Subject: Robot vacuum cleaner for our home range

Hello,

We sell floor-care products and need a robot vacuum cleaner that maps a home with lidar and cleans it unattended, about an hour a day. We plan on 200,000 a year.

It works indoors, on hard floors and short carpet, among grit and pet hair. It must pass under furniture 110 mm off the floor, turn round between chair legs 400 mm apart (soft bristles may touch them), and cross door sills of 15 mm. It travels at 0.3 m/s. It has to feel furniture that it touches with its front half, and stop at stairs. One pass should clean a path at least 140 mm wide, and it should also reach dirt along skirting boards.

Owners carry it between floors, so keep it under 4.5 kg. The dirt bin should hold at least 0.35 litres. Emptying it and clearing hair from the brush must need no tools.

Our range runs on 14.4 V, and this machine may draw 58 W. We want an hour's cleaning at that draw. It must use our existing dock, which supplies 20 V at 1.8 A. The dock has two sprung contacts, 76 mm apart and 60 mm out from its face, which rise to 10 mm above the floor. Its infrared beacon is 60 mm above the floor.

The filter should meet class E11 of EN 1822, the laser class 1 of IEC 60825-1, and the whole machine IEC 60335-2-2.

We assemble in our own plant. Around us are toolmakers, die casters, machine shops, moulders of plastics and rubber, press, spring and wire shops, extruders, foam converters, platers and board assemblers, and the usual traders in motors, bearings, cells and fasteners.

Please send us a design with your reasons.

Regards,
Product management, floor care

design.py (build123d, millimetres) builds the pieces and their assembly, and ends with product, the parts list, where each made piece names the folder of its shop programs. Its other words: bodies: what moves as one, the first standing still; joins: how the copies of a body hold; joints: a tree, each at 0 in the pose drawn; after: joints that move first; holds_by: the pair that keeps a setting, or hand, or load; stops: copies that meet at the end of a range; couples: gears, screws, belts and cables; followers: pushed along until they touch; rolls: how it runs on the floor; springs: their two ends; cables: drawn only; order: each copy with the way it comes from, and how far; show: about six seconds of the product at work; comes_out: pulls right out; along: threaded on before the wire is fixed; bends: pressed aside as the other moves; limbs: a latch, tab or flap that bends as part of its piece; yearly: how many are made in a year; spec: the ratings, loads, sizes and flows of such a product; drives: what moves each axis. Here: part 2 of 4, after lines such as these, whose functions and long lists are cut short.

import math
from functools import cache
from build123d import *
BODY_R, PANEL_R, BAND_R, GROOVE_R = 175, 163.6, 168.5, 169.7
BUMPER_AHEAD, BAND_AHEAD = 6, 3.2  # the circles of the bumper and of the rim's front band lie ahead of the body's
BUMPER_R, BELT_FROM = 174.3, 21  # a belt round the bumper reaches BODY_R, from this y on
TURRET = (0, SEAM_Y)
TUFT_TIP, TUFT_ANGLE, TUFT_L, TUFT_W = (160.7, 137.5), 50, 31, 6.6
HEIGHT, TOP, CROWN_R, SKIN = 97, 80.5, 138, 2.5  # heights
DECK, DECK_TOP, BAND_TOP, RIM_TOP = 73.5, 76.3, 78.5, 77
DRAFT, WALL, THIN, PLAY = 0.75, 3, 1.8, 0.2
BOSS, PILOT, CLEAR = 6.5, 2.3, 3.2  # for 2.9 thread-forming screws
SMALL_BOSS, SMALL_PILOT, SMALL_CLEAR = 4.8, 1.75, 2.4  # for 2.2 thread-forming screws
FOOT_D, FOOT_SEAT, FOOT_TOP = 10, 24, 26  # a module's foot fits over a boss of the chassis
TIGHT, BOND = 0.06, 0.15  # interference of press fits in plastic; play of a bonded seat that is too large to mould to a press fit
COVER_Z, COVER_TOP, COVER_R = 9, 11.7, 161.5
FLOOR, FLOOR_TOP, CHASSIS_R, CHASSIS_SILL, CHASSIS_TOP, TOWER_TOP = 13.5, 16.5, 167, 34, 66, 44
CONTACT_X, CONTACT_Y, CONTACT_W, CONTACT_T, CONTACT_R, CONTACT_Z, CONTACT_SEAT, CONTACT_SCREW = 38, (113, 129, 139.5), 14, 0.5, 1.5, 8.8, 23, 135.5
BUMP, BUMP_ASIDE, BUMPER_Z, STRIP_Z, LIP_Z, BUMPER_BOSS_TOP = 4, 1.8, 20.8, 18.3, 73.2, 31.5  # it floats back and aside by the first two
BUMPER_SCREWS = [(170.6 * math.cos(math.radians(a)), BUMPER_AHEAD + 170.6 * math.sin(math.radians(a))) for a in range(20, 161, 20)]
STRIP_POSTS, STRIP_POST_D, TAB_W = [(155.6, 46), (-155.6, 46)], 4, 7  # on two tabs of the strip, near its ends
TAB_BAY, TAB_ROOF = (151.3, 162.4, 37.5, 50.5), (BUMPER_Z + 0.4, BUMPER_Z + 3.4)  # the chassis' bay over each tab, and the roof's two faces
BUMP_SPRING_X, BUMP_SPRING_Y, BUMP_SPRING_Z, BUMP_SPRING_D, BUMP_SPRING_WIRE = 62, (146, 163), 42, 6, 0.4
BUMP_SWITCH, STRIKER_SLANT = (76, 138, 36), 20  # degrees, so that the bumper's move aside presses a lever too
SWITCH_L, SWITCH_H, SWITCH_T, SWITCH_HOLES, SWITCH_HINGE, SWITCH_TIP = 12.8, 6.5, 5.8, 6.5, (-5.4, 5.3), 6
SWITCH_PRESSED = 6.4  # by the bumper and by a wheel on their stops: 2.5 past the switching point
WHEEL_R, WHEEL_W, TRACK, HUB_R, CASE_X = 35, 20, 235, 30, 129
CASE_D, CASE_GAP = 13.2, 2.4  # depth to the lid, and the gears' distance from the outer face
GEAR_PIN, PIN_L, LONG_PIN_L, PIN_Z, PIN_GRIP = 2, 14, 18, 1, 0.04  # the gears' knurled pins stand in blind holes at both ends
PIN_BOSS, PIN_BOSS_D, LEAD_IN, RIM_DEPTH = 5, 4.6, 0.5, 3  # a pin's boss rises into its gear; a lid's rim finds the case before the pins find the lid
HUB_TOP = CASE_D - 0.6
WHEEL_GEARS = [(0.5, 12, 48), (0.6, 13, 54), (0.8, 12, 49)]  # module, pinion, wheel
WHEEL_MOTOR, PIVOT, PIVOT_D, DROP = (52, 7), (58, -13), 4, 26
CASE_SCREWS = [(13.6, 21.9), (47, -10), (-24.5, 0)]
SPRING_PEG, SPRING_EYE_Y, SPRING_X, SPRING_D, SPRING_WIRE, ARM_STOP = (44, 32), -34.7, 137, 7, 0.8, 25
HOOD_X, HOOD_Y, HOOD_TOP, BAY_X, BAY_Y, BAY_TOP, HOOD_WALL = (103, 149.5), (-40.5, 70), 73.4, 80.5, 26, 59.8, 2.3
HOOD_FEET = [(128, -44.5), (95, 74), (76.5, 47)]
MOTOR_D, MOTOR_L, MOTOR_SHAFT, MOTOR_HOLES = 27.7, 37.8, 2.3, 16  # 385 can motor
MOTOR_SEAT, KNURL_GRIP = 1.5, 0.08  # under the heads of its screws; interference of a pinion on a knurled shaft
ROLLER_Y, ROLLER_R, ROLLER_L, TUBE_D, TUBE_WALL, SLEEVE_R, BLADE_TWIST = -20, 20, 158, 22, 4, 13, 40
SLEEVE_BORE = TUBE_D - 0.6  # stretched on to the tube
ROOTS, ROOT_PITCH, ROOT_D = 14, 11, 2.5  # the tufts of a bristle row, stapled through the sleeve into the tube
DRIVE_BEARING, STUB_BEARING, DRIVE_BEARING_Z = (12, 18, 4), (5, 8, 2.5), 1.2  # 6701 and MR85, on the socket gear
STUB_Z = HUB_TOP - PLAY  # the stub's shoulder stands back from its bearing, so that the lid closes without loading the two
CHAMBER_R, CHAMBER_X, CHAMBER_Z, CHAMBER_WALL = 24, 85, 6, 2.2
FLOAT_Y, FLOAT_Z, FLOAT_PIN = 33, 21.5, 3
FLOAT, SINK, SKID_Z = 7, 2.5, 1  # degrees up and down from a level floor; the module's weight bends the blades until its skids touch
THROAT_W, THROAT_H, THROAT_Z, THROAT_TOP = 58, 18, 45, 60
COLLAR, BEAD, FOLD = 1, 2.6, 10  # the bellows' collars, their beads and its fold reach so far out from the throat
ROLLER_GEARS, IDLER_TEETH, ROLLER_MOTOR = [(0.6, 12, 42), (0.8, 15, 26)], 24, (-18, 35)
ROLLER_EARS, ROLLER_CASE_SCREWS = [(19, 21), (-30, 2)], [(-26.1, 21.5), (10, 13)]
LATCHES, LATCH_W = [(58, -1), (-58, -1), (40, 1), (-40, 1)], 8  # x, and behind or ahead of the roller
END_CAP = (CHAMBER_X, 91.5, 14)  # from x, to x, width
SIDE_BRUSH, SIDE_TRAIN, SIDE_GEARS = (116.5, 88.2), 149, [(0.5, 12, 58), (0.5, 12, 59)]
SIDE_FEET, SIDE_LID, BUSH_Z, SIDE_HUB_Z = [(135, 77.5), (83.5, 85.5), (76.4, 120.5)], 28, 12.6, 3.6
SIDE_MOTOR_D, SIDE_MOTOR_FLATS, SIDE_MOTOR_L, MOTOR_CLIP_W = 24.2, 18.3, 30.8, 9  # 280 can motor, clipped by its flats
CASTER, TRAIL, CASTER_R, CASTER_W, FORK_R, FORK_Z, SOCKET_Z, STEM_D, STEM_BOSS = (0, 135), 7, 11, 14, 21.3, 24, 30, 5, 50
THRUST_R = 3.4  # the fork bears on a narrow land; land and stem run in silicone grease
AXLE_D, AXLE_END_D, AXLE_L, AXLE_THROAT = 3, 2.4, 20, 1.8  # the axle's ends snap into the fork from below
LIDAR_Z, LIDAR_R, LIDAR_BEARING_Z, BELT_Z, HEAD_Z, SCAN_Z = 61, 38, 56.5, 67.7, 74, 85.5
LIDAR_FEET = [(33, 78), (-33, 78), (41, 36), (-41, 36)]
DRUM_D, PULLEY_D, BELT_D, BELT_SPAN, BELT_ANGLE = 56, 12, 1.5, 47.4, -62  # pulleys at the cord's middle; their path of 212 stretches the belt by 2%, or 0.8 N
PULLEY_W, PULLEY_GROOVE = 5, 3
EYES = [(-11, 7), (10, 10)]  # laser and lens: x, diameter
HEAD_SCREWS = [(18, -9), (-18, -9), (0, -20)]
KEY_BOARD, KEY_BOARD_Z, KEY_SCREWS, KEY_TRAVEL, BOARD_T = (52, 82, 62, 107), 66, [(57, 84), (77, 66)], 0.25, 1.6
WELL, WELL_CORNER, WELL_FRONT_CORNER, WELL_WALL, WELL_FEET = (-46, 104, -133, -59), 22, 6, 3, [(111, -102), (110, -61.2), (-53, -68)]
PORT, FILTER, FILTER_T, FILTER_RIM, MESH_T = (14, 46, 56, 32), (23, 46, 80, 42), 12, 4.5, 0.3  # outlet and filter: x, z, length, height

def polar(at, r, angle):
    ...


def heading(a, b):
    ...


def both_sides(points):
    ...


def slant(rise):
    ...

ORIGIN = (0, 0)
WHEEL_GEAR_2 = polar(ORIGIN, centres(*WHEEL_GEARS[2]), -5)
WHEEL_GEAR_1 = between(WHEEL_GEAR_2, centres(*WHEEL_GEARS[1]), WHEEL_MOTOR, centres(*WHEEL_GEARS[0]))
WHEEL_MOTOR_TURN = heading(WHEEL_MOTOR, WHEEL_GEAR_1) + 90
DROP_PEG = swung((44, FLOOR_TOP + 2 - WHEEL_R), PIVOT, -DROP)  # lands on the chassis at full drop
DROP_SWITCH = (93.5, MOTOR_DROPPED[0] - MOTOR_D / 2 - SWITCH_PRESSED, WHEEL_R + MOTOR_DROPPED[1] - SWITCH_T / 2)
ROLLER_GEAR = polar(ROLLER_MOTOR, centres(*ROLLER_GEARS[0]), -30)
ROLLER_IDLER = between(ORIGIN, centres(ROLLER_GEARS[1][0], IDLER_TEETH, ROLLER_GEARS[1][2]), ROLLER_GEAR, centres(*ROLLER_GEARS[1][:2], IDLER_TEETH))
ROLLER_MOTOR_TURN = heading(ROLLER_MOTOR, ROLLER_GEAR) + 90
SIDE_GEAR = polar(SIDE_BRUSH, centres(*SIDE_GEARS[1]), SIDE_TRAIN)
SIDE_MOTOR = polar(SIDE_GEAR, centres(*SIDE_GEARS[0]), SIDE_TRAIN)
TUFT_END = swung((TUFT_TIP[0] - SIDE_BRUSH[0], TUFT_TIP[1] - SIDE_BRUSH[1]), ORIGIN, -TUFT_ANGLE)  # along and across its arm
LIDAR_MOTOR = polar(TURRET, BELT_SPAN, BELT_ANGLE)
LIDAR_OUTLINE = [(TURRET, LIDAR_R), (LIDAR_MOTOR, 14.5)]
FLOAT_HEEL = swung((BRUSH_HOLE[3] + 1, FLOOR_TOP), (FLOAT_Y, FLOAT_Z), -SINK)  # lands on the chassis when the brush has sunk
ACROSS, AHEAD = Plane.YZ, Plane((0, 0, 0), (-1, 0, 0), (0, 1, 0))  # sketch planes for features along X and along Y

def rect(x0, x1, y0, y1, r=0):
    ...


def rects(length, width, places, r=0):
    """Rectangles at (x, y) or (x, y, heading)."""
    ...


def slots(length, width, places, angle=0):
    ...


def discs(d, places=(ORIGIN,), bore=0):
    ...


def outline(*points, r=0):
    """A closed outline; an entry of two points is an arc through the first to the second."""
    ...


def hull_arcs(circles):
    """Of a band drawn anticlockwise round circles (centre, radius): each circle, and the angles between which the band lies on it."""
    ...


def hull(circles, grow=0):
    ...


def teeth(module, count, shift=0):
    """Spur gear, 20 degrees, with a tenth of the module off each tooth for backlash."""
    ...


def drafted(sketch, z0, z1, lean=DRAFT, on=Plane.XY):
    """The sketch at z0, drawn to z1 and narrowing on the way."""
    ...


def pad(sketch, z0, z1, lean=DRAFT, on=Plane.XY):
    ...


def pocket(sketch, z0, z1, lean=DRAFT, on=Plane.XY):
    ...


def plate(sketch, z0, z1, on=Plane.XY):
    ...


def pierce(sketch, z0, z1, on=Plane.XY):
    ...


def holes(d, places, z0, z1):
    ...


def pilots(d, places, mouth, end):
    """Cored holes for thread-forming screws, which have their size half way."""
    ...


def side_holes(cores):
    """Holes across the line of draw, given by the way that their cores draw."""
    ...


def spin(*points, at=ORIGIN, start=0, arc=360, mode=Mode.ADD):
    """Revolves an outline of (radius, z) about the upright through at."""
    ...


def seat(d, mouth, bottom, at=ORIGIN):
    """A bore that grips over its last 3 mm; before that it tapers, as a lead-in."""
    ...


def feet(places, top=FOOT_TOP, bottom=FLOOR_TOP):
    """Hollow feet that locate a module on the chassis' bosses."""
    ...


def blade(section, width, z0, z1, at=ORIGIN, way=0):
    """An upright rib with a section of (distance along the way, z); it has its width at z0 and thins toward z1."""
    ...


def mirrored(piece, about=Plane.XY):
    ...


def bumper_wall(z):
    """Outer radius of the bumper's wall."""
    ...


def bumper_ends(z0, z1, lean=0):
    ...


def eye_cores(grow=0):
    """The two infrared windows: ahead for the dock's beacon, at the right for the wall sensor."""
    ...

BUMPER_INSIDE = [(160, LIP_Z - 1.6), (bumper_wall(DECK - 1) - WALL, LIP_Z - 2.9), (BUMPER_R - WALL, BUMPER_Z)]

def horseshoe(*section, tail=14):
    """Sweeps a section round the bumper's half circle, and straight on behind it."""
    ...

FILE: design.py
def make_bumper():
    centre, shoulder = (0, BUMPER_AHEAD), TOP - 4.5  # its top is level with the lid
    top_r = bumper_wall(shoulder)
    with BuildPart() as bumper:
        horseshoe((BUMPER_R, BUMPER_Z), (top_r, shoulder), ((top_r - 1.1, TOP - 1.1), (GROOVE_R + 0.3, TOP)), (GROOVE_R, LIP_Z), (160, LIP_Z), *BUMPER_INSIDE)
        belt = math.degrees(math.asin((BELT_FROM - BUMPER_AHEAD) / BODY_R))
        spin((BODY_R, BUMPER_Z), (BODY_R - slant(11), BUMPER_Z + 11), (BUMPER_R - 1, BUMPER_Z + 12.5), (BUMPER_R - 1, BUMPER_Z), at=centre, start=belt, arc=180 - 2 * belt)
        pierce(slots(2 * 165.5 + 20, 2 * 165.5, [(0, BUMPER_AHEAD - 12.5)], 90), LIP_Z - 4, LIP_Z)  # edge of the lip that runs under the shell's rim
        bumper_ends(TOP, BUMPER_Z - 1, DRAFT)
        pad(discs(SMALL_BOSS, BUMPER_SCREWS), BUMPER_BOSS_TOP, BUMPER_Z, 1)
        pilots(SMALL_PILOT, BUMPER_SCREWS, BUMPER_Z, BUMPER_BOSS_TOP - 1.2)

        def finger(x, z, width, height, tip):
            root = BUMPER_AHEAD + math.sqrt((bumper_wall(z) - WALL + 0.5) ** 2 - (x - width / 2) ** 2)
            inside = drafted(discs(2 * bumper_wall(z) - 1, [centre]), BUMPER_Z, DECK, 0)[0]
            add([solid & inside for solid in drafted(rects(width, height, both_sides([(x, z)])), root, tip, on=AHEAD)])

        for x, tip in ((24, 160), (137, 89)):  # riders on the chassis' wall
            finger(x, CHASSIS_SILL + 1.1, 3, 2.4, tip)
        for way in (1, -1):  # crossed ribs seat each spring, and grip its end coil
            finger(BUMP_SPRING_X, BUMP_SPRING_Z, *(2, BUMP_SPRING_D + 2)[::way], BUMP_SPRING_Y[1])
            finger(BUMP_SPRING_X, BUMP_SPRING_Z, *(1.6, BUMP_SPRING_D - 2 * BUMP_SPRING_WIRE - 0.05)[::way], BUMP_SPRING_Y[1] - 5)
        strike = (BUMP_SWITCH[0] + SWITCH_TIP, BUMP_SWITCH[1] + SWITCH_PRESSED + BUMP)
        finger(strike[0], BUMP_SWITCH[2] + SWITCH_T / 2, 8, 2.2, strike[1] - 3)  # strikers, wide enough for the float
        (x0, y0), (x1, y1) = (polar(strike, reach, -STRIKER_SLANT) for reach in (-6, 6))
        for s in (1, -1):  # their slanted faces reach furthest back on the outboard side
            pierce(outline((s * x0, y0), (s * x1, y1), (s * x1, strike[1] - 5), (s * x0, strike[1] - 5)), BUMP_SWITCH[2], BUMP_SWITCH[2] + SWITCH_T)
        add(eye_cores(), mode=Mode.SUBTRACT)
    return bumper.part


def make_eye(index, plane):
    """A pane of infrared-clear polycarbonate, flush with the bumper's wall; z is its outward normal."""
    with BuildPart() as pane:
        spin((bumper_wall(BUMPER_Z), BUMPER_Z), (bumper_wall(DECK), DECK), (bumper_wall(DECK) - WALL, DECK), (bumper_wall(BUMPER_Z) - WALL, BUMPER_Z), at=(0, BUMPER_AHEAD), start=-20, arc=150)
        add(eye_cores(-0.1)[index], mode=Mode.INTERSECT)
    with BuildPart() as flat:
        add(pane.part.transform_shape(plane.forward_transform))
    return flat.part


def make_dock_window():
    return make_eye(0, AHEAD)


def make_wall_window():
    return make_eye(1, ACROSS)


def make_bumper_strip():
    """Flat, so that it clears a sill of 15 all round. Its inner edge stops the bumper on the chassis' wall, from whichever side the knock comes."""
    inside, r = CHASSIS_R + BUMP_ASIDE, STRIP_POST_D / 2
    with BuildPart() as strip:
        with BuildSketch(Plane.XY.offset(STRIP_Z)):
            add(slots(2 * BUMPER_R + 20, 2 * BUMPER_R, [(0, BUMPER_AHEAD - 10)], 90))
            add(slots(2 * inside + 40, 2 * inside, [(0, BUMP - BUMP_ASIDE - 20)], 90), mode=Mode.SUBTRACT)
            add(rect(-BODY_R, BODY_R, -2 * BODY_R, -20), mode=Mode.SUBTRACT)
            for x, y in STRIP_POSTS:
                add(rect(x - math.copysign(r + 0.3, x), math.copysign(CHASSIS_R, x), y - TAB_W / 2, y + TAB_W / 2, 1))
        extrude(amount=BUMPER_Z - STRIP_Z)
        bumper_ends(STRIP_Z, BUMPER_Z)
        for post in STRIP_POSTS:
            spin((0, BUMPER_Z), (r, BUMPER_Z), (r, TAB_ROOF[1] - LEAD_IN), (r - LEAD_IN, TAB_ROOF[1]), (0, TAB_ROOF[1]), at=post)
        holes(SMALL_CLEAR, BUMPER_SCREWS, STRIP_Z, BUMPER_Z)
    return strip.part


def make_spring(d, wire, length):
    with BuildPart() as spring:
        plate(discs(d, bore=d - 2 * wire), 0, length)
    return spring.part


def make_bumper_spring():
    return make_spring(BUMP_SPRING_D, BUMP_SPRING_WIRE, BUMP_SPRING_Y[1] - BUMP_SPRING_Y[0])


def make_charging_contact():
    """A Z of spring strip, drawn with its pad on z = 0 and its toe at y = 0."""
    t, rise = CONTACT_T, CONTACT_SEAT - CONTACT_Z
    heel, end = CONTACT_Y[1] - CONTACT_Y[0], CONTACT_Y[2] - CONTACT_Y[0]
    with BuildPart() as contact:
        with BuildSketch(Plane.YZ) as side:
            add(outline((0, 0), (heel, 0), (heel, rise), (end, rise), (end, rise + t), (heel - t, rise + t), (heel - t, t), (0, t)))
            for corner, r in (((heel, 0), CONTACT_R + t), ((heel - t, rise + t), CONTACT_R + t), ((heel - t, t), CONTACT_R), ((heel, rise), CONTACT_R)):
                fillet(side.vertices().sort_by_distance((*corner, 0))[0], r)
        extrude(amount=CONTACT_W / 2, both=True)
        holes(CLEAR, [(0, CONTACT_SCREW - CONTACT_Y[0])], rise, rise + t)
    return contact.part


# Caster
def fork_cores():
    """A keyhole in each cheek, open below, with its barb on the stiff side."""
    prong, z = AXLE_END_D / 2 - 0.1, CASTER_R
    barb = AXLE_END_D / 2 - AXLE_THROAT
    throat = [(prong, z), (prong, z - 1.4), (prong + 0.6, z - 3.7), (barb - 0.8, z - 3.7), (barb, z - 1.4), (barb, z)]
    keyhole = discs(AXLE_END_D + 0.06, [(-TRAIL, z)]) + outline(*[(y - TRAIL, z) for y, z in throat[::-1]])
    return {"+X": drafted(keyhole, 12, 6, 0, ACROSS), "-X": drafted(keyhole, -12, -6, 0, ACROSS)}


def make_caster_fork(axle=True):
    top, skirt = FORK_Z + 2.2, CASTER_R + 2.6
    with BuildPart() as fork:
        spin((0, FORK_Z), (FORK_R - 3.5, FORK_Z), (FORK_R - 2, FORK_Z - 1.5), (FORK_R - 1.8, skirt), (FORK_R, skirt), (FORK_R - 0.2, top - 2.5), (FORK_R - 2.7, top), (4.6, top), (4.5, SOCKET_Z - 0.4),
             (THRUST_R, SOCKET_Z), (0, SOCKET_Z))
        pad(rects(2.8, 8.2, both_sides([(CASTER_W / 2 + 1.6, -TRAIL - 0.9)])), FORK_Z, CASTER_R - 3.6)
        # a slit frees a thin prong, which lets wheel and axle pull out for cleaning; the stiff side reaches over the axle and carries it
        pocket(rects(4, 1.25, both_sides([(CASTER_W / 2 + 1.6, 0.7 - TRAIL)])), CASTER_R - 3.6, FORK_Z - 4)
        nose, heel = FORK_R - 0.5, CASTER_R - TRAIL + 1.2  # a skid leads the wheel up on to a sill
        add(blade([(heel, FORK_Z + 0.5), (nose - 3, FORK_Z + 0.5), (nose, FORK_Z - 2), (nose - 0.2, COVER_Z + 0.8), (heel + 1.8, 4), (heel + 0.3, 4)], 2.6, FORK_Z + 0.5, 4, way=90))
        holes(STEM_D - TIGHT, [ORIGIN], FORK_Z, SOCKET_Z)
        if axle:
            side_holes(fork_cores())
    return fork.part


def make_caster_wheel():
    half, bore = CASTER_W / 2, AXLE_D / 2 + 0.08
    with BuildPart() as wheel:
        spin((bore, 0), (bore, 1.4), (bore + 0.12, half), (3.4, half), (3.6, 1.2), (CASTER_R - 3.4, 1.2), (CASTER_R - 3.2, half - 0.5), (CASTER_R - 1.6, half - 0.5), ((CASTER_R - 0.5, half / 2), (CASTER_R, 0)))
        mirror(about=Plane.XY)
    return wheel.part


AXLE_HALF = [(AXLE_D / 2, CASTER_W / 2 - PLAY), (AXLE_END_D / 2, CASTER_W / 2 + 0.3), (AXLE_END_D / 2, AXLE_L / 2 - 0.2), (AXLE_END_D / 2 - 0.2, AXLE_L / 2), (0, AXLE_L / 2)]
AXLE_SECTION = [*[(r, -z) for r, z in AXLE_HALF[::-1]], *AXLE_HALF]


def make_caster_axle():
    """Its shoulders keep it between the fork's cheeks."""
    with BuildPart() as axle:
        spin(*AXLE_SECTION)
    return axle.part


STEM_GROOVE = (4, STEM_BOSS + PLAY - FORK_Z, 0.75)  # diameter, place, width: for a DIN 6799 clip, size 4
STEM_L = STEM_GROOVE[1] + 2.8
STEM_SECTION = [(0, -1.5), (3.6, -1.5), (4, -1.1), (4, 0), (STEM_D / 2, 0), (STEM_D / 2, STEM_L - 0.4), (STEM_D / 2 - 0.4, STEM_L), (0, STEM_L)]


def make_caster_stem():
    """Its origin is under the fork's roof."""
    d, z, width = STEM_GROOVE
    with BuildPart() as stem:
        spin(*STEM_SECTION)
        pierce(discs(STEM_D + 1, bore=d), z, z + width)
    return stem.part


# Gears: z runs from the case's outer face toward its lid
SHIFT = 0.3  # profile shift, plus on the pinions and minus on their wheels


def gear_wheel(module, count, z0, z1, hub, shift=-SHIFT):
    """Toothed rim on a web of 1.8."""
    plate(teeth(module, count, shift), z0, z1)
    dish, depth = discs(module * (count - 9), bore=hub), (z1 - z0 - THIN) / 2
    pocket(dish, z0, z0 + depth, 3)
    pocket(dish, z1, z1 - depth, 3)


def make_pinion(stage, shaft):
    with BuildPart() as pinion:
        plate(teeth(*stage[:2], SHIFT), 0, 5)
        holes(shaft - KNURL_GRIP, [ORIGIN], 0, 5)
    return pinion.part


def make_compound_gear(first, second, wheel, pinion, top=HUB_TOP):
    """The wheel of one stage with the pinion of the next; wheel and pinion are their spans along z. A wheel that lies below its pinion is recessed for the pin's boss."""
    with BuildPart() as gear:
        gear_wheel(first[0], first[2], *wheel, second[0] * (second[1] + 3.5))
        plate(teeth(*second[:2], SHIFT), *pinion)
        plate(discs(4.6), min(*wheel, *pinion), top)
        holes(GEAR_PIN + 0.12, [ORIGIN], CASE_GAP, top)
        if wheel < pinion:
            holes(PIN_BOSS_D + 0.6, [ORIGIN], CASE_GAP, PIN_BOSS + PLAY)
    return gear.part


def pin_holes(d, places, mouth, end, lead=LEAD_IN):
    """Blind holes that grip over their last 2.8 mm at most, after a lead-in."""
    taper = max(lead, abs(end - mouth) - 2.8)
    holes(d, places, mouth, end)
    pocket(discs(d + 2 * lead, places), mouth, mouth + math.copysign(taper, end - mouth), math.degrees(math.atan(lead / taper)))


def lid_rims(circles, chosen, wall, z):
    """Arcs under a lid, with a lead-in, that locate it in its case; chosen: the circles of the outline at which no gear is in their way."""
    for at, r, start, end in (hull_arcs(circles)[k] for k in chosen):
        out, tip = r - wall - PLAY / 4, z - RIM_DEPTH
        spin((out, z), (out - 0.04, tip + 1.2), (out - LEAD_IN, tip), (out - 1.4, tip), (out - 1.5, z), at=at, start=start + 5, arc=end - start - 10)


def gearcase(circles, pins, screws, motor, turn):
    """Open case with the seat of a 385 motor, bosses for the gears' pins and for the lid's screws."""
    pad(hull(circles, slant(CASE_D)), 0, CASE_D)
    pocket(hull(circles, -1.6), CASE_D, THIN)
    pad(discs(PIN_BOSS_D, pins), THIN, PIN_BOSS, 1.5)
    pin_holes(GEAR_PIN - PIN_GRIP, pins, PIN_BOSS, PIN_Z, 0.3)
    pad(discs(SMALL_BOSS + 0.3, screws), THIN, CASE_D)
    pilots(SMALL_PILOT, screws, CASE_D, 3.5)
    holes(10.1, [motor], 0, THIN)
    holes(2.8, motor_screws(motor, turn), 0, THIN)
    holes(6.4, motor_screws(motor, turn), MOTOR_SEAT, THIN)


def gearcase_lid(circles, pins, screws, rims):
    plate(hull(circles), CASE_D, CASE_D + THIN)
    lid_rims(circles, rims, 1.6, CASE_D)
    plate(discs(5, pins), CASE_D, HUB_TOP + PLAY)
    pad(discs(5, pins), CASE_D + THIN, PIN_Z + PIN_L + 1.2)
    pin_holes(GEAR_PIN + 0.05, pins, HUB_TOP + PLAY, PIN_Z + PIN_L + 0.1)
    holes(SMALL_CLEAR, screws, CASE_D, CASE_D + THIN)


def motor_screws(motor, turn, pitch=MOTOR_HOLES):
    return [polar(motor, pitch / 2, turn + a) for a in (0, 180)]


# Wheel module
ARM_OUTLINE = [(CASE_SCREWS[2], 4), (ORIGIN, 23), (WHEEL_GEAR_2, 19.4), (PIVOT, 4.5), (WHEEL_MOTOR, 14), (WHEEL_GEAR_1, 15.2), (ORIGIN, 23)]
SPRING_LUG = [(SPRING_PEG, 3.4), (polar(WHEEL_GEAR_1, 11, 65), 4)]
WHEEL_MID, BEARING_Z, SQUARE, SQUARE_END = TRACK / 2 - CASE_X, -7, 5.6, -15
LONG_PIN_Z = PIN_Z + PIN_L - LONG_PIN_L


def make_wheel_pinion():
    return make_pinion(WHEEL_GEARS[0], MOTOR_SHAFT)


def make_first_wheel_gear():
    return make_compound_gear(*WHEEL_GEARS[:2], (3, 6.6), (6.6, HUB_TOP))


def make_second_wheel_gear():
    return make_compound_gear(*WHEEL_GEARS[1:], (8.2, 12.2), (CASE_GAP, 8.2))


def make_axle_gear():
    with BuildPart() as gear:
        gear_wheel(WHEEL_GEARS[2][0], WHEEL_GEARS[2][2], 2.7, 7.7, 10)
        pad(discs(10), 2.7, BEARING_Z + 5, 1.5)
        plate(discs(8 + TIGHT), BEARING_Z + 5, BEARING_Z + 2.2)  # seat of the 688 bearing
        pad(discs(8 + TIGHT), BEARING_Z + 2.2, BEARING_Z, 0.55)
        pad(rects(SQUARE, SQUARE, [ORIGIN], 0.5), BEARING_Z, SQUARE_END)
        pad(discs(8.6), 7.7, HUB_TOP, 1.5)
        pad(discs(7), HUB_TOP, CASE_D + THIN, 1)
        pocket(discs(4.2), CASE_D + THIN, BEARING_Z + 1)
        pilots(PILOT, [ORIGIN], SQUARE_END, BEARING_Z + 1)
    return gear.part


def make_right_arm():
    with BuildPart() as arm:
        gearcase(ARM_OUTLINE, [WHEEL_GEAR_1], CASE_SCREWS, WHEEL_MOTOR, WHEEL_MOTOR_TURN)
        plate(discs(PIN_BOSS_D, [WHEEL_GEAR_2]), THIN, CASE_GAP - PLAY)  # the second gear's pin has its boss outside, in the hollow wheel
        pad(discs(PIN_BOSS_D, [WHEEL_GEAR_2]), 0, LONG_PIN_Z - 1.2)
        pin_holes(GEAR_PIN - PIN_GRIP, [WHEEL_GEAR_2], CASE_GAP - PLAY, LONG_PIN_Z, 0.3)
        pad(discs(20.5), 0, BEARING_Z)
        seat(16 - TIGHT, BEARING_Z, BEARING_Z + 5)
        pocket(discs(14.2), BEARING_Z + 5, THIN)
        pad(discs(8.2, [PIVOT]), 0, 108 - CASE_X)
        pad(discs(7.6, [PIVOT]), THIN, CASE_D)
        pocket(discs(PIVOT_D + 0.15, [PIVOT]), 111 - CASE_X, CASE_D, -0.6)
        holes(PIVOT_D + 0.15, [PIVOT], 108 - CASE_X, 111 - CASE_X)
        pad(discs(4.2, [DROP_PEG]), 0, -14)
        # lug that meets the cover's rib, and the peg for the spring
        pad(rect(-6, 0, 22, ARM_STOP), 0, THIN)
        pad(hull(SPRING_LUG), 0, THIN)
        pad(discs(4, [SPRING_PEG]), THIN, CASE_D + THIN)
    return arm.part


def make_right_arm_lid():
    with BuildPart() as lid:
        gearcase_lid(ARM_OUTLINE, [WHEEL_GEAR_1, WHEEL_GEAR_2], CASE_SCREWS, (1, 4, 6))
        plate(discs(11), CASE_D, HUB_TOP + PLAY)  # for the axle gear's stub
        holes(7 + PLAY, [ORIGIN], HUB_TOP, CASE_D + THIN)
        pad(discs(8, [PIVOT]), CASE_D + THIN, HOOD_X[1] - HOOD_WALL - 0.3 - CASE_X)
        holes(PIVOT_D + 0.15, [PIVOT], CASE_D, CASE_D + 6)
        plate(hull(SPRING_LUG), CASE_D, CASE_D + THIN)  # carries the far end of the spring's peg, and keeps the hook on it
        holes(3.8, [SPRING_PEG], CASE_D, CASE_D + THIN)
    return lid.part


def make_left_arm():
    return mirrored(make_right_arm())


def make_left_arm_lid():
    return mirrored(make_right_arm_lid())


def make_wheel_hub():
    out, inner = WHEEL_MID + WHEEL_W / 2, WHEEL_MID - WHEEL_W / 2
    with BuildPart() as hub:
        pad(discs(2 * HUB_R), inner, out)
        pocket(discs(2 * HUB_R - 4.8), out, WHEEL_MID - 2)
        pocket(discs(2 * HUB_R - 4.4), inner, WHEEL_MID - 4.4)
        pad(discs(10.6), WHEEL_MID - 2, BEARING_Z)
        plate(discs(10.6), WHEEL_MID - 4.4, SQUARE_END - 2.2)
        pad(rects(HUB_R - 6.6, 1.5, [(*polar(ORIGIN, HUB_R / 2 + 1.5, a), a) for a in range(0, 360, 45)]), WHEEL_MID - 2, BEARING_Z - 1.5)
        pocket(rects(SQUARE + 0.1, SQUARE + 0.1, [ORIGIN], 0.4), BEARING_Z, SQUARE_END - 0.2)
        holes(CLEAR, [ORIGIN], inner, SQUARE_END)
    return hub.part


def make_tyre(bore=True):
    out, inner, lugs = WHEEL_MID + WHEEL_W / 2, WHEEL_MID - WHEEL_W / 2, 18
    with BuildPart() as tyre:
        spin((0, inner), (WHEEL_R - 1.2, inner), (WHEEL_R - 0.2, inner + 1), (WHEEL_R, WHEEL_MID), (WHEEL_R - 0.2, out - 1), (WHEEL_R - 1.2, out), (0, out), start=5)
        if bore:
            pocket(discs(2 * HUB_R), inner, out)
        for k, (face, end) in enumerate(((out, WHEEL_MID + 1), (inner, WHEEL_MID - 1))):  # staggered grooves of the tread
            angles = [360 * (n + k / 2) / lugs for n in range(lugs)]
            pocket(rects(4.4, 4.4, [(*polar(ORIGIN, WHEEL_R, a), a) for a in angles]), face, end, 1.5)
    return tyre.part


SPRING_ENDS = (SPRING_EYE_Y + 3.2, SPRING_PEG[0] - 2)  # from the web to the peg
SPRING_HOOKED = SPRING_PEG[0] + 2 - (SPRING_EYE_Y + 1.4)  # inside its hooks, which bear in the eye and behind the peg


def pivot_cores(side=1):
    """Side cores for the pivot's holes and for the spring's eye."""
    pin = discs(PIVOT_D - TIGHT, [(PIVOT[0], WHEEL_R + PIVOT[1])])
    eye = drafted(discs(2.8, [(SPRING_EYE_Y, WHEEL_R + SPRING_PEG[1])]), side * (HOOD_X[1] + 1), side * (SPRING_X - 2), on=ACROSS)
    outer, inner = drafted(pin, side * (HOOD_X[1] + 1), side * (HOOD_X[1] - 4), 0, ACROSS), drafted(pin, side * (BAY_X - 1), side * (BAY_X + 4), 0, ACROSS)
    return dict(zip(("+X", "-X")[::side], (outer + eye, inner)))


def make_right_wheel_cover(pivot=True):
    w, hook_z = HOOD_WALL, WHEEL_R + SPRING_PEG[1]

    def hood(inset):
        """Over the wheel and the gearcase; the motor has a lower bay."""
        x0, x1, x2, y0, y1, y2 = HOOD_X[0] + inset, CASE_X - 12 + inset, HOOD_X[1] - inset, HOOD_Y[0] + inset, 44 - inset, HOOD_Y[1] - inset
        return outline((x0, y0), (x2, y0), (x2, y2), (x1, y2), (x1, y1), (x0, y1), r=6 - inset)

    with BuildPart() as cover:
        pad(hood(0), FLOOR_TOP, HOOD_TOP)
        pad(rect(BAY_X, CASE_X, BAY_Y, HOOD_Y[1], 3), FLOOR_TOP, BAY_TOP)
        feet(HOOD_FEET)
        pocket(hood(w), FLOOR_TOP, HOOD_TOP - w)
        pocket(rect(BAY_X + w, CASE_X, BAY_Y + w, HOOD_Y[1] - w, 1.5), FLOOR_TOP, BAY_TOP - w)
        pad(rect(CASE_X - 0.6, CASE_X + 2.2, -7, 1), HOOD_TOP - w, WHEEL_R + ARM_STOP)  # the arm rests against it under the robot's weight
        pad(rect(SPRING_X - 1.3, SPRING_X + 1.3, HOOD_Y[0] + 1.5, SPRING_ENDS[0]), HOOD_TOP - w, hook_z - 3.6)  # web with the spring's eye
        # notches for the drop switch, the motor's leads and the brush module's pin
        pocket(rect(DROP_SWITCH[0] - 8.5, DROP_SWITCH[0] + 8, BAY_Y - 2, BAY_Y + w + 2), FLOOR_TOP, DROP_SWITCH[2] + SWITCH_T + 1.5)
        pocket(rect(BAY_X + 4.2, BAY_X + 10.2, HOOD_Y[1] - w - 2, HOOD_Y[1] + 1), FLOOR_TOP, 48)
        pocket(rect(BAY_X - 1, BAY_X + w + 1, FLOAT_Y - FLOAT_PIN / 2 - 0.15, FLOAT_Y + FLOAT_PIN / 2 + 0.15), FLOOR_TOP, FLOAT_Z + FLOAT_PIN / 2 + 0.1)
        if pivot:
            side_holes(pivot_cores())
    return cover.part


def make_left_wheel_cover(pivot=True):
    return mirrored(make_right_wheel_cover(pivot), Plane.YZ)


def make_wheel_spring():
    return make_spring(SPRING_D, SPRING_WIRE, SPRING_ENDS[1] - SPRING_ENDS[0])


# Brush module
ROLLER_OUTLINE = [(ORIGIN, 13.6), (ROLLER_GEAR, 15.6), (ROLLER_MOTOR, 14), (ROLLER_IDLER, 13)]
DRIVE_SQUARE, BRUSH_REAR, BRUSH_FRONT = 6, ROLLER_Y - CHAMBER_R, ROLLER_Y + CHAMBER_R


def latch_places(out):
    return [(x, ROLLER_Y + way * (CHAMBER_R + out)) for x, way in LATCHES]


def collar_hole():
    """In the brush frame and in the bin well: a collar of the bellows is buttoned into each."""
    return rects(THROAT_W + 2 * COLLAR, THROAT_H + 2 * COLLAR, [(0, THROAT_Z)], 4 + COLLAR)


def frame_cores():
    """Side cores by the way they draw: the throat, the holes for the gearcase's screws and for the two pivot pins."""
    pin, screws = discs(FLOAT_PIN - 0.04, [(FLOAT_Y, FLOAT_Z)]), discs(SMALL_PILOT, [(ROLLER_Y - x, ROLLER_R + y) for x, y in ROLLER_EARS])
    return {"-Y": drafted(collar_hole(), BRUSH_REAR - 1, BRUSH_REAR + 4, on=AHEAD), "+X": drafted(pin, BAY_X + 1, BAY_X - 6, 0, ACROSS),
            "-X": drafted(pin, -BAY_X - 1, 6 - BAY_X, 0, ACROSS) + drafted(screws, -CHAMBER_X - 1, 8.5 - CHAMBER_X, 0, ACROSS)}


def roller_gates():
    """Notches in the chamber's end walls, through which the roller's ends pass up."""
    ends = ((END_CAP[0] - 4, END_CAP[0] + 1, 8), (-CHAMBER_X - 1, 4 - CHAMBER_X, 13))
    return [drafted(rect(x0, x1, ROLLER_Y - width / 2, ROLLER_Y + width / 2), CHAMBER_Z, ROLLER_R + width / 2)[0] for x0, x1, width in ends]


def make_brush_frame(cores=True):
    w, axis, (cap_x0, cap_x1, cap_w) = CHAMBER_WALL, ROLLER_R, END_CAP

    def hood(r, x, foot):
        with BuildPart() as vault:
            plate(outline((ROLLER_Y + r, axis), ((ROLLER_Y, axis + r), (ROLLER_Y - r, axis))), -x, x, ACROSS)
            add(drafted(rect(-x, x, ROLLER_Y - 2 * r, ROLLER_Y + 2 * r), axis, axis + 2 * r), mode=Mode.INTERSECT)
            pad(rect(-x, x, ROLLER_Y - r, ROLLER_Y + r), axis, CHAMBER_Z, foot)
        return vault.part

    def throat(inset):
        half, top, rear = THROAT_W / 2 + 7 - inset, THROAT_TOP - inset, BRUSH_REAR + inset
        with BuildPart() as box:
            pad(rect(-half, half, rear, ROLLER_Y + 14), axis, top)
            pierce(outline((rear + 10 - 1.4 * inset, top), (ROLLER_Y + 16, axis + 14 - inset), (ROLLER_Y + 16, top)), -half, half, ACROSS)
        return box.part

    with BuildPart() as frame:
        add([hood(CHAMBER_R, CHAMBER_X, DRAFT), throat(0)])
        holder = rect(cap_x0 - 3, cap_x1 + 2.2, ROLLER_Y - cap_w / 2 - 2.3, ROLLER_Y + cap_w / 2 + 2.3)  # holds the roller's end cap
        pad(holder, axis, axis + cap_w / 2 + 2.2)
        pad(holder, axis, CHAMBER_Z)
        for x, y in ROLLER_EARS:  # blocks for the gearcase's screws
            for end in (axis + y + 3, axis - 1):
                pad(rect(-CHAMBER_X, 9.5 - CHAMBER_X, ROLLER_Y - x - 2.2, ROLLER_Y - x + 2.2), axis, end)
        for side in (1, -1):  # pivot arms, with heels that carry the module when the floor falls away
            x0, x1 = side * (BAY_X - 4.5), side * (BAY_X - 0.3)
            for end in (FLOAT_Z + 4, FLOOR_TOP + 1.6):
                pad(rect(x0, x1, BRUSH_FRONT - 3, FLOAT_Y + 3.6), axis, end)
            plate(rects(3, 2.5, [((x0 + x1) / 2, FLOAT_HEEL[0] + 1.25)]), FLOOR_TOP + 1.6, FLOAT_HEEL[1])
        plate(rects(LATCH_W + 4.6, 7.4, latch_places(2.2)), axis, axis + 2.2)  # eyes for the guard's latches
        pierce(rects(LATCH_W + 0.6, 3.2, latch_places(2.1)), axis, axis + 2.2)
        add([hood(CHAMBER_R - w, CHAMBER_X - w, -DRAFT), throat(w)], mode=Mode.SUBTRACT)
        pocket(rect(cap_x0 - 0.3, cap_x1 + 0.3, ROLLER_Y - cap_w / 2 - 0.35, ROLLER_Y + cap_w / 2 + 0.35), CHAMBER_Z, axis + cap_w / 2)
        pocket(rect(cap_x0, cap_x1 + 0.8, ROLLER_Y - 1.5, ROLLER_Y + 1.5), CHAMBER_Z, axis + 2)  # clears the stub of the cap's sprue
        add(roller_gates(), mode=Mode.SUBTRACT)
        if cores:
            side_holes(frame_cores())
    return frame.part


GUARD_RIM, CATCH_Z, BARB = 3.4, ROLLER_R + 2.2, 1
BARB_RAMP = [(0.2, CATCH_Z), (BARB, CATCH_Z + 0.7)]  # each latch lets go at a pull of 7 N


def latches(section):
    """The section (outward from the guard's rim, z) at each latch."""
    solids = []
    for (x, y), (_, way) in zip(latch_places(GUARD_RIM), LATCHES):
        arm = drafted(outline(*[(y + way * u, z) for u, z in section]), x - LATCH_W, x + LATCH_W, 0, ACROSS)[0]
        solids.append(arm & drafted(rects(LATCH_W, LATCH_W, [(x, y)]), CHAMBER_Z, CATCH_Z + 4)[0])
    return solids

def make_brush_guard():
    under, (cap_x0, cap_x1, cap_w) = CHAMBER_Z - 2.3, END_CAP
    with BuildPart() as guard:
        plate(rect(-CHAMBER_X - 1, cap_x1 + 2.2, BRUSH_REAR - GUARD_RIM, BRUSH_FRONT + GUARD_RIM, 3), under, CHAMBER_Z)
        chamfer(guard.edges().group_by(Axis.Z)[0], 1.3)
        pierce(rect(-ROLLER_L / 2 - 1.5, ROLLER_L / 2 + 1.5, ROLLER_Y - 15.5, ROLLER_Y + 16, 2), under, CHAMBER_Z)
        for x in (ROLLER_L / 2 + 3.6, -ROLLER_L / 2 - 3.6):  # skids
            add(blade([(-20, under), (-8, SKID_Z), (8, SKID_Z), (20, under)], 2.4, under, SKID_Z, (x, ROLLER_Y), 90))
        for way in (1, -1):  # lips that locate it in the chamber
            pad(rects(ROLLER_L, 1.8, [(0, ROLLER_Y + way * (CHAMBER_R - CHAMBER_WALL - 1))]), CHAMBER_Z, CHAMBER_Z + 3)
        pad(rects(3, 10, [((cap_x0 + cap_x1) / 2, ROLLER_Y)]), CHAMBER_Z, ROLLER_R - cap_w / 2)  # holds the end cap up
        pad(rects(2, 12, [(1.2 - CHAMBER_X, ROLLER_Y)]), CHAMBER_Z, ROLLER_R - 7)
        add(latches([(0, CHAMBER_Z), *BARB_RAMP, (BARB, CATCH_Z + 1.1), (-0.4, CATCH_Z + 3.6), (-1.3, CATCH_Z + 3.6), (-1.8, CHAMBER_Z)]))
    return guard.part


SCRAPER = [(0, 0), (-5, 0), (-5, -0.9), (-1.6, -0.9), (0.6, -3.7), (1.5, -3.7)]  # its lip lies on the floor


def make_scraper():
    with BuildPart() as scraper:
        plate(outline(*SCRAPER), -ROLLER_L / 2, ROLLER_L / 2)
    return scraper.part


def make_roller_case():
    with BuildPart() as case:
        gearcase(ROLLER_OUTLINE, [ROLLER_GEAR, ROLLER_IDLER], ROLLER_CASE_SCREWS, ROLLER_MOTOR, ROLLER_MOTOR_TURN)
        for ear, root in zip(ROLLER_EARS, (ROLLER_GEAR, ROLLER_IDLER)):
            pad(hull([(ear, 3.4), (polar(root, 11, heading(root, ear)), 5)]), 0, THIN)
            plate(discs(4.4, [ear]), 0, -slant(ear[1]) - 0.02)
        holes(SMALL_CLEAR, ROLLER_EARS, -1, THIN)
        _, outside, width = DRIVE_BEARING
        pad(discs(outside + 3.4), THIN, DRIVE_BEARING_Z + width, 1.5)
        pin_holes(outside - TIGHT, [ORIGIN], DRIVE_BEARING_Z + width, DRIVE_BEARING_Z, 0.2)
        pocket(discs(outside - 2), DRIVE_BEARING_Z, 0, 2)
    return case.part


def make_roller_case_lid():
    with BuildPart() as lid:
        gearcase_lid(ROLLER_OUTLINE, [ROLLER_GEAR, ROLLER_IDLER], ROLLER_CASE_SCREWS, (1, 2))
        (_, outside, width), mouth = STUB_BEARING, HUB_TOP + PLAY
        plate(discs(outside + 3.6), CASE_D, mouth)
        pad(discs(outside + 3.6), CASE_D + THIN, mouth + width + 1.3)
        pin_holes(outside - TIGHT / 2, [ORIGIN], mouth, mouth + width, 0.3)
        holes(outside - 1, [ORIGIN], mouth, mouth + width + 0.3)
    return lid.part


def make_roller_pinion():
    return make_pinion(ROLLER_GEARS[0], MOTOR_SHAFT)


def make_roller_gear():
    return make_compound_gear(*ROLLER_GEARS, (3, 6.6), (6.6, HUB_TOP))


def make_roller_idler():
    hub = 8
    with BuildPart() as idler:
        gear_wheel(ROLLER_GEARS[1][0], IDLER_TEETH, 7.4, 12.2, hub)
        pad(discs(4.4), 7.4, PIN_BOSS + PLAY)
        plate(discs(hub), 12.2, HUB_TOP)
        holes(GEAR_PIN + 0.12, [ORIGIN], CASE_GAP, HUB_TOP)
    return idler.part


def make_socket_gear():
    with BuildPart() as gear:
        plate(teeth(ROLLER_GEARS[1][0], ROLLER_GEARS[1][2], SHIFT), 7.4, 12)
        pierce(discs(15.6, bore=7), 9.6, 12)
        journal, shoulder, stub = DRIVE_BEARING[0] + TIGHT / 3, DRIVE_BEARING_Z + DRIVE_BEARING[2], STUB_Z
        pad(discs(13.8), 7.4, shoulder)
        plate(discs(journal), shoulder, shoulder - 3)
        pad(discs(journal), shoulder - 3, 0, 2)
        plate(discs(5.9), 12, stub)
        plate(discs(STUB_BEARING[0] + TIGHT / 3), stub, stub + STUB_BEARING[2])
        pocket(rects(DRIVE_SQUARE + 0.4, DRIVE_SQUARE + 0.4, [ORIGIN], 0.6), 0, 7.6)
        pocket(discs(2.4), 7.6, CASE_D)
    return gear.part


def root_places():
    """Where the tufts of the row on +x stand, as (y, z); the other row is the same, half a turn on."""
    along = [ROOT_PITCH * (k - (ROOTS - 1) / 2) for k in range(ROOTS)]
    return [(round(polar(ORIGIN, SLEEVE_R, BLADE_TWIST * (2 * abs(z) / ROLLER_L - 0.5))[1], 2), z) for z in along]


def root_holes(d):
    for side in (1, -1):
        pierce(discs(d, [(side * y, z) for y, z in root_places()]), 0, side * (SLEEVE_R + 0.5), ACROSS)


def make_roller_tube():
    with BuildPart() as tube:
        plate(discs(TUBE_D, bore=TUBE_D - 2 * TUBE_WALL), -ROLLER_L / 2, ROLLER_L / 2)
        root_holes(ROOT_D)
    return tube.part


def chevron(section):
    """The section, twisted both ways from the middle, so that dirt is swept toward the throat."""
    half = Solid.extrude_linear_with_rotation(section.face().rotate(Axis.Z, -BLADE_TWIST / 2), (0, 0, 0), (0, 0, ROLLER_L / 2), BLADE_TWIST)
    add([half, half.mirror(Plane.XY)])


def make_roller_sleeve():
    with BuildSketch() as section:
        add(discs(2 * SLEEVE_R))
        with PolarLocations(0, 4, 45):
            add(outline((SLEEVE_R - 1, -1.1), (ROLLER_R - 0.02, -0.6), (ROLLER_R - 0.02, 0.6), (SLEEVE_R - 1, 1.1)))
    with BuildPart() as sleeve:
        chevron(section.sketch)
        holes(SLEEVE_BORE, [ORIGIN], -ROLLER_L, ROLLER_L)
        root_holes(ROOT_D + PLAY)
    return sleeve.part


def make_bristle_row():
    """Tufts, each doubled over a staple that bites into the tube; above the sleeve they spread into one row. The staples are left off"""
    foot, tip = SLEEVE_R + 0.05, ROLLER_R - 0.1
    with BuildPart() as row:
        chevron(outline(polar(ORIGIN, foot, -8), polar(ORIGIN, tip, -6), (ROLLER_R, 0), polar(ORIGIN, tip, 6), polar(ORIGIN, foot, 8), ((foot, 0), polar(ORIGIN, foot, -8))))
        for y, z in root_places():
            plate(discs(ROOT_D + TIGHT, [(y, z)]), TUBE_D / 2 - TUBE_WALL + 0.2, math.sqrt(foot ** 2 - y ** 2) + 0.8, ACROSS)
    return row.part


def roller_plug():
    """Flange on z = 0, and a hollow spigot that is solvent bonded into the tube."""
    r = TUBE_D / 2 - TUBE_WALL - 0.04
    spin((0, 0), (r - 2, 0), (r - 1.8, -10), (r - 0.25, -10), (r, -3), (r, 0), (SLEEVE_R, 0), (SLEEVE_R, 2.2), (0, 2.2))


def make_drive_plug():
    """Its square tapers in the socket, so that the roller's other end swings down by 7 degrees and it comes out."""
    mouth = CHAMBER_X - ROLLER_L / 2
    end = mouth + 5
    with BuildPart() as plug:
        roller_plug()
        pad(discs(9), 2.2, mouth - 0.3)
        pad(rects(DRIVE_SQUARE + 0.2, DRIVE_SQUARE + 0.2, [ORIGIN], 1), mouth - 0.3, end, 5.5)
        pocket(discs(3.4), 0, end - 2)
    return plug.part


def make_idle_plug():
    shoulder = END_CAP[0] - ROLLER_L / 2
    with BuildPart() as plug:
        roller_plug()
        pad(discs(5.5), 2.2, shoulder)
        plate(discs(4 + TIGHT / 3), shoulder, shoulder + 4)  # seat of the 684 bearing
        pocket(discs(2.4), 0, shoulder - 1.5)
    return plug.part


def make_end_cap():
    length = END_CAP[1] - END_CAP[0]
    with BuildPart() as cap:
        pad(rects(END_CAP[2], END_CAP[2], [ORIGIN], 2), 0, length)
        holes(9 - TIGHT / 2, [ORIGIN], 0, 4)
        holes(7.4, [ORIGIN], 4, 4.7)
    return cap.part


BELLOWS_Y = (BRUSH_REAR + slant(THROAT_Z - ROLLER_R), WELL[3] + WELL_WALL - slant(THROAT_Z - FLOOR_TOP))


def bellows_half():
    """Half of its section, as (outward from the throat, z from the middle): outside from the fold to the bead, and inside back again."""
    wall = (BELLOWS_Y[0] - BELLOWS_Y[1]) / 2
    behind, neck = wall + CHAMBER_WALL, COLLAR + 0.15
    return ([(FOLD, 0), (FOLD - 0.3, 1.4), (BEAD + 1, wall - 0.9), (BEAD, wall), (neck, wall), (neck, behind), (BEAD, behind), (BEAD, behind + 0.4), (0.8, behind + 1.2)],
            [(0, behind + 1.2), (0, wall - 0.9), (BEAD, wall - 1.2), (FOLD - 0.85, 0.95), (FOLD - 0.6, 0)])


def round_throat(half):
    """Sweeps a half section round the throat's outline, and mirrors it."""
    with BuildLine() as rim:
        FilletPolyline((THROAT_W / 2, 0), (THROAT_W / 2, THROAT_H / 2), (0, THROAT_H / 2), radius=4)
    sweep(Plane.XZ.shift_origin((THROAT_W / 2, 0, 0)) * outline(*half), rim.line)
    for plane in (Plane.XZ, Plane.YZ, Plane.XY):
        mirror(about=plane)


def make_bellows():
    """Alike at both ends: a grooved collar is buttoned into each wall. The fold has 24 of skin for the 18.5 that lie between the collars at full lift."""
    outside, inside = bellows_half()
    with BuildPart() as bellows:
        round_throat(outside + inside)
    return bellows.part


# Side brush
SIDE_OUTLINE = [(SIDE_BRUSH, 17.7), (SIDE_GEAR, 17.4), (SIDE_MOTOR, 14), (SIDE_GEAR, 17.4)]
SIDE_SQUARE, SIDE_SHOULDER, SIDE_ARM_T, SIDE_GEAR_TOP = 4.2, BUSH_Z - PLAY, 3.8, BUSH_Z + 10.4
SIDE_HUB_R, SIDE_RING_R, SIDE_ARMS, TUFT_ROOT = 11, 14.5, (0, 120, 240), (8, 2.2, 2)  # a tuft's root: length, width, height
SIDE_ARM_Z, SIDE_PIN_Z = SIDE_HUB_Z + SIDE_ARM_T / 2, FLOOR_TOP - 1
SIDE_WHEEL_TOP = 10.4  # of the compound gear, above the case's underside
CLIP_IN, CLIP_TIP, CLIP_Z = SIDE_MOTOR_FLATS / 2 + 0.05, SIDE_MOTOR_FLATS / 2 - 1.3, SIDE_LID + THIN + SIDE_MOTOR_L + 0.1


def flatted(d, across):
    """The section of a 280 motor's can."""
    with BuildSketch() as sketch:
        Circle(d / 2)
        Rectangle(d + 1, across, mode=Mode.INTERSECT)
    return sketch.sketch


def make_side_case():
    floor = FLOOR_TOP + THIN
    with BuildPart() as case:
        pad(hull(SIDE_OUTLINE), FLOOR_TOP, SIDE_LID)
        feet(SIDE_FEET, SIDE_LID)
        pocket(hull(SIDE_OUTLINE, -1.9), SIDE_LID, floor)
        pad(discs(14, [SIDE_BRUSH]), FLOOR_TOP, BUSH_Z)
        seat(10 - TIGHT, BUSH_Z, floor, SIDE_BRUSH)
        plate(discs(5, [SIDE_GEAR]), floor, FLOOR_TOP + CASE_GAP - PLAY)
        plate(discs(PIN_BOSS_D, [SIDE_GEAR]), FLOOR_TOP, SIDE_PIN_Z - 1.2)  # the pin's boss stands in a hole of the chassis
        pin_holes(GEAR_PIN - PIN_GRIP, [SIDE_GEAR], FLOOR_TOP + CASE_GAP - PLAY, SIDE_PIN_Z, 0.3)
    return case.part


def motor_clips(section):
    """The section (outward from the motor's axis, z) at each of the motor's flats."""
    return [blade(section, MOTOR_CLIP_W, SIDE_LID, CLIP_Z + 4, SIDE_MOTOR, SIDE_TRAIN + turn) for turn in (0, 180)]


def clip_windows():
    """The room under the clips' hooks, through which the mould's steel rises."""
    return motor_clips([(CLIP_TIP - 0.4, SIDE_LID), (CLIP_IN + 0.4, SIDE_LID), (CLIP_IN, CLIP_Z), (CLIP_TIP, CLIP_Z)])


def make_side_case_lid():
    top, pin_top, thrust = SIDE_LID + THIN, SIDE_PIN_Z + PIN_L, FLOOR_TOP + SIDE_WHEEL_TOP + PLAY
    with BuildPart() as lid:
        plate(hull(SIDE_OUTLINE), SIDE_LID, top)
        plate(discs(FOOT_D - 0.4, SIDE_FEET), SIDE_LID, top)
        pad(discs(5, [SIDE_GEAR]), top, pin_top + 1.2)
        plate(discs(PIN_BOSS_D, [SIDE_GEAR]), SIDE_LID, thrust)
        pin_holes(GEAR_PIN + 0.05, [SIDE_GEAR], thrust, pin_top + 0.1)
        lid_rims(SIDE_OUTLINE, (0, 2), 1.9, SIDE_LID)
        holes(8.1, [SIDE_MOTOR], SIDE_LID, top)
        add(motor_clips([(CLIP_IN, SIDE_LID), (CLIP_IN + 3, SIDE_LID), (CLIP_IN + 1.8, CLIP_Z + 3.4), (CLIP_IN + 0.3, CLIP_Z + 3.4), (CLIP_TIP, CLIP_Z + 0.6), (CLIP_TIP, CLIP_Z), (CLIP_IN, CLIP_Z)]))
        add(clip_windows(), mode=Mode.SUBTRACT)
        pad(discs(4.4, [SIDE_BRUSH]), SIDE_LID, SIDE_GEAR_TOP + PLAY)  # takes a knock on the brush, so that the bush stays in its seat
        holes(CLEAR, SIDE_FEET, SIDE_LID, top)
    return lid.part


def make_side_pinion():
    return make_pinion(SIDE_GEARS[0], 2)


def make_side_gear():
    return make_compound_gear(*SIDE_GEARS, (7.2, SIDE_WHEEL_TOP), (CASE_GAP, 7.2), SIDE_WHEEL_TOP)


def make_side_output_gear():
    bush_top = BUSH_Z + 6
    with BuildPart() as gear:
        gear_wheel(SIDE_GEARS[1][0], SIDE_GEARS[1][2], bush_top + 0.6, SIDE_GEAR_TOP, 8)
        plate(discs(8), bush_top + 0.6, bush_top)
        plate(discs(5.94), bush_top, SIDE_SHOULDER)  # runs in the 6 x 10 x 6 bush
        pad(rects(SIDE_SQUARE, SIDE_SQUARE, [ORIGIN], 0.4), SIDE_SHOULDER, SIDE_HUB_Z + 4.2)
        pocket(discs(3), SIDE_GEAR_TOP, BUSH_Z + 2)
        holes(SMALL_PILOT, [ORIGIN], SIDE_HUB_Z, bush_top)
    return gear.part


SIDE_HUB = [(0, SIDE_HUB_Z), (SIDE_HUB_R - 0.05, SIDE_HUB_Z), (SIDE_HUB_R, SIDE_HUB_Z + SIDE_ARM_T), (7.6, SIDE_HUB_Z + 4), (7.5, SIDE_SHOULDER)]


def hub_notches():
    """They key the rubber to the hub."""
    return rects(5, 4, [(*polar(ORIGIN, SIDE_HUB_R, a), a) for a in range(0, 360, 60)], 1)


def make_side_brush_hub():
    """The only hard part of the brush; it lies 16 and more inside the bumper."""
    with BuildPart() as hub:
        spin(*SIDE_HUB, (6.1, SIDE_SHOULDER), (6, SIDE_HUB_Z + 4), (4.4, SIDE_HUB_Z + 4), (4.3, SIDE_SHOULDER), (0, SIDE_SHOULDER))
        pocket(hub_notches(), SIDE_HUB_Z, SIDE_HUB_Z + 4)
        pocket(rects(SIDE_SQUARE + 0.1, SIDE_SQUARE + 0.1, [ORIGIN], 0.3), SIDE_SHOULDER, SIDE_HUB_Z + 4)
        holes(4.8, [ORIGIN], SIDE_HUB_Z, SIDE_HUB_Z + 2)
        holes(SMALL_CLEAR, [ORIGIN], SIDE_HUB_Z, SIDE_SHOULDER)
    return hub.part


def tuft_root(turn, beyond=0):
    """The straight end of a tuft, which lies in its arm."""
    (length, width, height), (end, off) = TUFT_ROOT, TUFT_END
    return drafted(rects(width, height, [(off, SIDE_ARM_Z)], 0.4), end - TUFT_L - length, end - TUFT_L + beyond, 0, ACROSS)[0].rotate(Axis.Z, turn)


def make_side_brush_arms(inserts=True):
    """Three rubber arms on a ring, moulded round the hub and the tufts' roots; x runs along the first."""
    root, off, hub = TUFT_END[0] - TUFT_L, TUFT_END[1], make_side_brush_hub()
    with BuildPart() as arms:
        with BuildSketch() as plan:
            Circle(SIDE_RING_R)
            for turn in SIDE_ARMS:
                add(Rot(0, 0, turn) * outline((SIDE_HUB_R, off - 2.8), (root, off - 2.2), (root, off + 2.2), (SIDE_HUB_R, off + 2.8)))
        for face in (SIDE_HUB_Z, SIDE_HUB_Z + SIDE_ARM_T):
            pad(plan.sketch, SIDE_ARM_Z, face, 2)
        if inserts:
            add([hub.solid(), *drafted(discs(2 * SIDE_HUB_R - 6), SIDE_HUB_Z, SIDE_SHOULDER, 0), *[tuft_root(turn) for turn in SIDE_ARMS]], mode=Mode.SUBTRACT)
    return arms.part


def make_tuft():
    """A bundle of nylon filaments that fans out. It is set to droop 3 below the floor, and is drawn as the floor bends it."""
    length, thin, high = TUFT_ROOT
    with BuildPart() as tuft:
        for x, width, height, z in ((-length, thin, high, SIDE_ARM_Z), (1, thin, high, SIDE_ARM_Z), (0.75 * TUFT_L, 0.83 * TUFT_W, 1.6, 0.8), (TUFT_L, TUFT_W, 1.6, 0.8)):
            with BuildSketch(Plane.YZ.offset(x)):
                with Locations((0, z)):
                    RectangleRounded(width, height, 0.4)
        loft(ruled=True)
    return tuft.part


# Lidar
def make_lidar_base():
    top, cup = LIDAR_Z + 2, LIDAR_BEARING_Z - 2.4
    with BuildPart() as base:
        pad(hull(LIDAR_OUTLINE), LIDAR_Z, DECK - 1)
        for foot in LIDAR_FEET:
            plate(hull([(foot, 4), (polar(TURRET, LIDAR_R - 5, heading(TURRET, foot)), 6)]), LIDAR_Z, top)
        pocket(hull(LIDAR_OUTLINE, -THIN), DECK - 1, top)
        pad(discs(41.6, [TURRET]), LIDAR_Z, cup)
        seat(37 + BOND, top, LIDAR_BEARING_Z, TURRET)  # for the 6805 bearing
        holes(34, [TURRET], cup + THIN, LIDAR_BEARING_Z)
        holes(7, [TURRET], cup, LIDAR_BEARING_Z)
        holes(6.1, [LIDAR_MOTOR], LIDAR_Z, top)
        holes(2.2, motor_screws(LIDAR_MOTOR, BELT_ANGLE + 90, 17), LIDAR_Z, top)
        holes(CLEAR, LIDAR_FEET, LIDAR_Z, top)
    return base.part


DRUM_R, DRUM_TOP, LIDAR_SHOULDER = (DRUM_D - BELT_D) / 2, 72, LIDAR_BEARING_Z + 7


def make_lidar_rotor():
    """Its drum is the large pulley; the hood's rim closes the belt's groove."""
    under, flange, bore = BELT_Z - 2.9, BELT_Z - 1.1, 10.5
    with BuildPart() as rotor:
        spin((bore, LIDAR_BEARING_Z + 0.3), (12.38, LIDAR_BEARING_Z + 0.3), (12.5 - BOND / 3, LIDAR_SHOULDER - 3), (12.5 - BOND / 3, LIDAR_SHOULDER), (14, LIDAR_SHOULDER), (14, under), (DRUM_R + 3.5, under),
             (DRUM_R + 3.5, flange - 0.5), (DRUM_R + 0.04, flange), (DRUM_R - 0.04, BELT_Z + 1.2), (DRUM_R - 0.5, BELT_Z + 1.2), (DRUM_R - 0.5, DRUM_TOP - 0.8), (DRUM_R - 0.8, DRUM_TOP), (DRUM_R - 2.1, DRUM_TOP), (DRUM_R - 2.3, flange), (4, flange), (4, under), (bore - 0.15, under))
        pad(discs(SMALL_BOSS, HEAD_SCREWS), flange, HEAD_Z)
        pilots(SMALL_PILOT, HEAD_SCREWS, HEAD_Z, flange)
    return rotor.part


def hood_cores():
    return [core for x, d in EYES for core in drafted(discs(d + 1, [(-x, SCAN_Z)]), DRUM_R + 4, DRUM_R - 8, on=AHEAD)]


def make_lidar_hood(eyes=True):
    foot, top, r, board = BELT_Z + 1.3, HEIGHT - 4.2, DRUM_R - 0.3, HEAD_Z + BOARD_T
    with BuildPart() as hood:
        spin((r, foot), (DRUM_R + 3.5, foot), (DRUM_R + 3.5, foot + 1.4), (r + 1.8, foot + 1.4), (r + 1.4, top - 1.5), ((r + 1, top - 0.45), (r - 0.1, top)), (0, top), (0, top - 1.6), (r - 0.4, top - 1.6), (r, DRUM_TOP - 0.1))
        pad(discs(7.6, HEAD_SCREWS), top - 1.6, board)  # wells for the screws that clamp hood and head to the rotor
        pocket(discs(5, HEAD_SCREWS), top, board + 1.6)
        holes(SMALL_CLEAR, HEAD_SCREWS, board, top)
        if eyes:
            add(hood_cores(), mode=Mode.SUBTRACT)
    return hood.part


def make_lidar_pulley():
    """The belt's middle is on z = 0."""
    r, face, lip, bore = (PULLEY_D - BELT_D) / 2, PULLEY_W / 2, PULLEY_GROOVE / 2, 1 - KNURL_GRIP / 2
    with BuildPart() as pulley:
        spin((bore, -face), (r + 1.4, -face), (r + 1.4, -lip), (r, -0.9), (r, 0.9), (r + 1.4, lip), (r + 1.4, face), (r - 1.5, face), (r - 1.6, -0.6), (2.3, -0.6), (2.2, 1.3), (bore, 1.3))
    return pulley.part


# Bin, duct and their seals
def port(grow=0):
    return rects(PORT[2] + 2 * grow, PORT[3] + 2 * grow, [(-PORT[0], PORT[1])], 3 + grow)


def grille():
    """The outlet's openings between upright bars."""
    pitch = (PORT[2] + 2) / 4
    return rects(pitch - 2, PORT[3], [(-PORT[0] + (k - 1.5) * pitch, PORT[1]) for k in range(4)], 2)


def inlet():
    return rects(THROAT_W, THROAT_H + 2, [(0, THROAT_Z)], 4)


def filter_window():
    return rects(FILTER[2] + 2 * PLAY, FILTER[3] + 2 * PLAY, [(-FILTER[0], FILTER[1])], 2)


def wall_cores(box, inlet, outlet):
    """Side cores for the inlet and the outlet of the bin or of its well."""
    return {"+Y": drafted(inlet, box[3] + 4, box[3] - 3.2, on=AHEAD), "-Y": drafted(outlet, box[2] - 4, box[2] + 3.2, on=AHEAD)}
